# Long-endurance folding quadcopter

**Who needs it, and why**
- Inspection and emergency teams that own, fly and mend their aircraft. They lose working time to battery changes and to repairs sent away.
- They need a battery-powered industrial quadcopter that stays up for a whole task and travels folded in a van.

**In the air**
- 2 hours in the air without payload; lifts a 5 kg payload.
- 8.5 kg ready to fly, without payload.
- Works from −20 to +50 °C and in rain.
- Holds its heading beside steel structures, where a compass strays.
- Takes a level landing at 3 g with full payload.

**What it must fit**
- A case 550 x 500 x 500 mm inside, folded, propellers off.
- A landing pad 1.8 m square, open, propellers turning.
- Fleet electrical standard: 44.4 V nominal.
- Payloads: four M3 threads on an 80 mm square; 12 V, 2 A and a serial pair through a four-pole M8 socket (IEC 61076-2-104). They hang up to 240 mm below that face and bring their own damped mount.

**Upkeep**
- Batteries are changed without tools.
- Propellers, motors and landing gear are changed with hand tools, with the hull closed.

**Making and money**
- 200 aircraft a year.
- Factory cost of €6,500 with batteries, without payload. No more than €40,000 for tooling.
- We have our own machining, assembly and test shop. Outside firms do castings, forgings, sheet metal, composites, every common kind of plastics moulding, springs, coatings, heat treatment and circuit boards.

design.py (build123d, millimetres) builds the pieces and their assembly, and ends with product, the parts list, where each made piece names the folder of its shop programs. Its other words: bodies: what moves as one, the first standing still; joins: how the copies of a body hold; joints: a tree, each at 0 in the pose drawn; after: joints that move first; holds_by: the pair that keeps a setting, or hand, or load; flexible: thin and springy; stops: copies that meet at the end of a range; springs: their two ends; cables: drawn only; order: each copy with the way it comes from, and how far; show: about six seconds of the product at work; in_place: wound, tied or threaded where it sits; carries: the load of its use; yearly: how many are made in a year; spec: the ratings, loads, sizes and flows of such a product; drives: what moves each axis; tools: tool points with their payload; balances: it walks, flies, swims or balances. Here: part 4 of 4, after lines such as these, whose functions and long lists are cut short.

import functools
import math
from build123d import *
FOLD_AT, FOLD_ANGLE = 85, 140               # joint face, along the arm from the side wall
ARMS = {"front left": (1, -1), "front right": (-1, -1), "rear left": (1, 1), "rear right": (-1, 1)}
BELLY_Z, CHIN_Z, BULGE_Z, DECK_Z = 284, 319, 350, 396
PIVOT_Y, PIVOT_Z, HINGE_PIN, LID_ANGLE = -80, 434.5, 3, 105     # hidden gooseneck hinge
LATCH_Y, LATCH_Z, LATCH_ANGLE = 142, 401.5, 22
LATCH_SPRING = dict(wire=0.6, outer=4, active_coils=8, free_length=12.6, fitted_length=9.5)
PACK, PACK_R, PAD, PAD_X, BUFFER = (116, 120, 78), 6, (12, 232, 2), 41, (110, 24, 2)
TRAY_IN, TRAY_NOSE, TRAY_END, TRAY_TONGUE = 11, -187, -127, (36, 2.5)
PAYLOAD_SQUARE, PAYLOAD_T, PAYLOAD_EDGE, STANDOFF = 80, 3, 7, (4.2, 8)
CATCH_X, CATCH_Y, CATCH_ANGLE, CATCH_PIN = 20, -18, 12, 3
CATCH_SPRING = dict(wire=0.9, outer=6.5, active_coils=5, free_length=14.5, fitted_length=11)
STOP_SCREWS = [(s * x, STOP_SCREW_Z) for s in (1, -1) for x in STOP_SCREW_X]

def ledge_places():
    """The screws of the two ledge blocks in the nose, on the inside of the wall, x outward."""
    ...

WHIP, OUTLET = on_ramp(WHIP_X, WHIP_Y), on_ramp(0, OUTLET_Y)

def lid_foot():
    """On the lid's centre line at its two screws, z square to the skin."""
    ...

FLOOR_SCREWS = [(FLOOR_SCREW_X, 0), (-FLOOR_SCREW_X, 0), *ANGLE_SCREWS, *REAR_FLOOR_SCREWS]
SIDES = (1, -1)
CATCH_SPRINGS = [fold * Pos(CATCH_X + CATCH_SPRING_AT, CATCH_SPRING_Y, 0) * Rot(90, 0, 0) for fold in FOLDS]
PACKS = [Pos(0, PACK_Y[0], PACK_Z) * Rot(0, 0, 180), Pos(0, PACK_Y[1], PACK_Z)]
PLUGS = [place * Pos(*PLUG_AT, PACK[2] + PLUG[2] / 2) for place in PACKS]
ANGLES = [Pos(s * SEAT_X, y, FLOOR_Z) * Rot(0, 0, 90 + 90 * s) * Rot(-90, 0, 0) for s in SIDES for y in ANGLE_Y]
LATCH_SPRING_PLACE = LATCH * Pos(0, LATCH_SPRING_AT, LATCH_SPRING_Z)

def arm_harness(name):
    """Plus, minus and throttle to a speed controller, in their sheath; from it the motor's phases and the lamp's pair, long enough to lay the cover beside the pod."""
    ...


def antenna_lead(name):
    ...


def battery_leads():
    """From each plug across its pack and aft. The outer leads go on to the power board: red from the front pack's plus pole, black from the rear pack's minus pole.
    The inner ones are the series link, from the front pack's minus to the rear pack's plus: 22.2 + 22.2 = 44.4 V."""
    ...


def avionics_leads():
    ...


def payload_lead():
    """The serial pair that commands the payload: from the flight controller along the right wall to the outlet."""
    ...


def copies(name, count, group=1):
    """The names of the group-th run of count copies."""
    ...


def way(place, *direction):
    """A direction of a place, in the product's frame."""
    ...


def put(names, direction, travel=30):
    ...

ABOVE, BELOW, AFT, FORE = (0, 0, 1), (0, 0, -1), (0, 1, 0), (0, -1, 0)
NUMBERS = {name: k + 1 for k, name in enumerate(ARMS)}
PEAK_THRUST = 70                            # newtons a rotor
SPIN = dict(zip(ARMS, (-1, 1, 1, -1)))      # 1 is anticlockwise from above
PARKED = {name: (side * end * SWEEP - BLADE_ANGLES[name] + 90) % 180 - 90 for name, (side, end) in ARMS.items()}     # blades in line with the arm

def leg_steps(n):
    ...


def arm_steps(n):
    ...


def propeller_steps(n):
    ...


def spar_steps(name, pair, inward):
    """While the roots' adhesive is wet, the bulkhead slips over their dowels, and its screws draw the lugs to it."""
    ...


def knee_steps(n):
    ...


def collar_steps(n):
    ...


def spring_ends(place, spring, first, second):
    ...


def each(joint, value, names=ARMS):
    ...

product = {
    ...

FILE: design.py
    "stops": [*[{"joint": f"{name} fold", "at": at, "between": [f"Fold socket-{n}", f"Fold collar-{n}"]} for name, n in NUMBERS.items() for at in (0, FOLD_ANGLE)],
              *[{"joint": f"{name} catch", "at": at, "between": [f"Fold catch-{n}", f"{piece}-{n}"]}
                for name, n in NUMBERS.items() for at, piece in ((0, "Fold collar"), (CATCH_ANGLE, "Fold socket"))],
              *[{"joint": "latch", "at": at, "between": ["Latch-1", "Latch base-1"]} for at in (0, LATCH_ANGLE)],
              {"joint": "lid", "at": LID_ANGLE, "between": ["Gooseneck-1", "Hinge bracket-1"]}],
    "springs": [*[{"copy": f"Catch spring-{n}", **spring_ends(CATCH_SPRINGS[n - 1], CATCH_SPRING, name + " arm", name + " catch")} for name, n in NUMBERS.items()],
                {"copy": "Latch spring-1", **spring_ends(LATCH_SPRING_PLACE, LATCH_SPRING, "frame", "latch")}],
    # 0.095 N m an ampere: 14 A rated, 26 A peak. A propeller lifts 36 N, the laden hover, at 2100 rpm and 1.25 N m, and 70 N at 2950 rpm and 2.5 N m
    "drives": [{"joint": f"{name} rotor", "by": [f"Stator core-{n}", f"Rotor magnets-{n}"], "rated": 1.3, "peak": 2.5, "speed": 17700} for name, n in NUMBERS.items()],
    "tools": [{"on": "Payload plate-1", "at": [0, 0, BELLY_Z - STANDOFF[1]], "payload_kg": 5}],
    "carries": [{"on": ["Payload plate-1"], "newtons": 49}],
    "balances": True,
    # Rails. 44.4 V: two fused 6S packs in series, through the XT90 plugs and 10 AWG leads to the power board's M5 terminals and shunt; 16 A unladen, 30 A laden,
    #   90 A for moments. Three converters on the board, rated 75 V or more, each behind its own fuse: 5 V, 1 A for flight controller, receiver and compass; 12 V, 1 A for the radio;
    #   12 V, 2 A for the payload outlet, with a second fuse in its output.
    # Each motor: its own 40 A speed controller in the pod, by three phase leads on an MR30 plug; no brake or encoder. Each speed controller: a 16 AWG pair with XT30 plugs
    #   (22 A peak) and a throttle pair with JST-GH plugs at both ends, from the power board through root, fold and tube. Each lamp: a plugged pair from its speed controller.
    # Flight controller: one eight-core lead to the power board (5 V, ground, current, voltage, four throttles), one each to compass and radio, two to the receiver,
    #   and a serial pair to the payload outlet.
    # Antennas: a coaxial lead from the jack on each rear arm to the receiver, and one from the whip to the radio.
    # Stop: the hand controller's motor cut, by radio, takes all four throttles away; without the radio the flight controller lands by itself; pulling either battery plug isolates everything.
    # Leads end at their sockets: their own small plugs and ring lugs are not drawn
    "cables": [*battery_leads(), *avionics_leads(), *[lead for name in ARMS for lead in arm_harness(name)], antenna_lead("rear left"), antenna_lead("rear right"), payload_lead()],
    "order": [
        {"group": "beam", "steps": [{"put": ["Leg beam-1"]}, put("Beam grommet-1", AFT)]},
        {"put": ["Fuselage-1"]}, *spar_steps("Front bulkhead-1", 1, AFT), *knee_steps(1), *knee_steps(2), *spar_steps("Rear bulkhead-1", 2, FORE),
        *[step for n in NUMBERS.values() for step in collar_steps(n)],
        put("@beam", ABOVE, 120), {"put": ["Backing plate-1"], "path": [[0, -30, 0], [0, 0, 30]]},
        *[step for k, place in enumerate(ledge_places()) for step in (
            {"put": [f"Ledge block-{k + 1}"], "path": [way(place, -16, 0, 0), [0, 0, 100]]}, put(f"Ledge screw-{k + 1}", way(place, 1, 0, 0), 12))],
        *[step for k, place in enumerate(ANGLES) for step in (
            {"group": f"ledge {k + 1}", "steps": [{"put": [f"Floor ledge-{k + 1}"]}, put(f"Ledge nut-{k + 1}", BELOW, 12)]},
            {"put": [f"@ledge {k + 1}"], "path": [way(place, 16, 0, 0), [0, 0, 100]]})],
        *[put(copies("Wall screw", 3, n), (side, 0, 0), 12) for n, side in zip((1, 2), SIDES)],
        {"group": "payload", "steps": [{"put": ["Payload plate-1"]}, put(copies("Payload standoff", 4), ABOVE, 12)]}, put("@payload", BELOW), put(copies("Payload screw", 2), BELOW),
        put("Payload outlet-1", way(OUTLET, 0, 0, -1)), put("Outlet nut-1", way(OUTLET, 0, 0, 1), 120),
        put(copies("Board spacer", 4), ABOVE, 120), {"put": ["Power board-1"], "path": [[0, 0, 2], [0, 23.5, 0], [0, 0, 120]]}, put(copies("Board screw", 4), ABOVE, 120),
        put("Whip antenna-1", way(WHIP, 0, 0, -1)), *[put(name, way(WHIP, 0, 0, 1), 120) for name in ("Whip washer-1", "Whip nut-1")],
        *leg_steps(1), *leg_steps(2), *[step for n in NUMBERS.values() for step in arm_steps(n)],
        {"group": "floor", "steps": [{"put": ["Battery floor-1"]}, put(copies("Floor nut", 4), ABOVE, 10), put(copies("Battery pad", 2), ABOVE), put("Pack buffer-2", FORE),
                                     {"put": copies("Battery strap", 2), "in_place": "threaded"}]},
        put("@floor", ABOVE, 120), put(copies("Stop screw", len(STOP_SCREWS)), AFT), put(copies("Floor screw", len(FLOOR_SCREWS)), ABOVE, 90), put(copies("Chin screw", 4), BELOW),
        put("Heat sink-1", BELOW), put(["Radio-1", "Satellite receiver-1"], ABOVE, 120), put(copies("Radio screw", 2), BELOW),
        {"group": "tray", "steps": [{"put": ["Avionics tray-1"]}, put(copies("Damper", 4), ABOVE), put(copies("Damper screw", 4, 1), BELOW), put("Damped plate-1", ABOVE),
                                    put(copies("Damper screw", 4, 2), ABOVE), put(["Flight controller-1", "Compass-1"], ABOVE, 40)]},
        {"put": ["@tray"], "path": [[0, -TRAY_TONGUE[1] - 0.2, 0], [0, 0, 100]]}, put(copies("Tray screw", 2), ABOVE, 60), put("Gasket-1", ABOVE, 50), put("Pack buffer-1", AFT),
        *[{"group": f"pack {n}", "steps": [{"put": [f"Battery pack-{n}"]}, put(f"Lifting loop-{n}", way(PACKS[n - 1], 0, 1, 0), PACK[1]), *more]}
          for n, more in ((1, []), (2, [put("Pack buffer-3", FORE)]))],
        {"put": ["@pack 1"], "path": [[0, 105, 0], [0, 0, 130]]}, put("@pack 2", ABOVE, 130),
        *[put(f"Battery plug-{n}", way(PLUGS[n - 1], -1, 0, 0), 15) for n in (1, 2)],
        {"group": "hinge", "steps": [{"put": ["Hinge bracket-1"]}, put("Gooseneck-1", BELOW, 45), put("Hinge pin-1", (1, 0, 0))]},
        {"group": "canopy", "steps": [{"put": ["Canopy-1"]}, put("Canopy rib-1", BELOW, 50), put("Seam lip-1", BELOW, 50), put("@hinge", BELOW, 50), put(copies("Canopy screw", 2), ABOVE)]},
        put("@canopy", ABOVE, 50), put(copies("Rib screw", 2), AFT, 90),
        put("Lid-1", ABOVE, 50), put(copies("Lid screw", 2), way(lid_foot(), 0, 0, 1)),
        {"group": "latch", "steps": [{"put": ["Latch base-1"]}, put("Latch spring-1", ABOVE), put("Latch-1", ABOVE), put("Latch pin-1", (1, 0, 0))]},
        put("@latch", AFT), put(copies("Latch screw", 2), ABOVE),
        *[step for n in NUMBERS.values() for step in propeller_steps(n)]],
    "show": [{"move": each("rotor", lambda name: SPIN[name] * 1440 + PARKED[name]), "seconds": 3, "steady": True},
             {"move": {**each("catch", CATCH_ANGLE), "latch": LATCH_ANGLE}, "seconds": 0.3},
             {"move": {**each("fold", FOLD_ANGLE, list(ARMS)[2:]), "lid": LID_ANGLE}, "seconds": 1.3},
             {"move": {**each("fold", FOLD_ANGLE, list(ARMS)[:2]), "lid": 0}, "seconds": 1.3},
             {"move": {**each("catch", 0), "latch": 0}, "seconds": 0.3}],
    "spec": {"size": [None, None, 435], "grams": 8500,
             "volts": 44.4, "watts": 715, "run_hours": 2, "mates": [["Payload plate-1", f"holes {PAYLOAD_SQUARE}"]],
             "loads": [{"on": f"Motor pod-{n}", "newtons": PEAK_THRUST, "way": list(ABOVE)} for n in (1, 3)]},
}
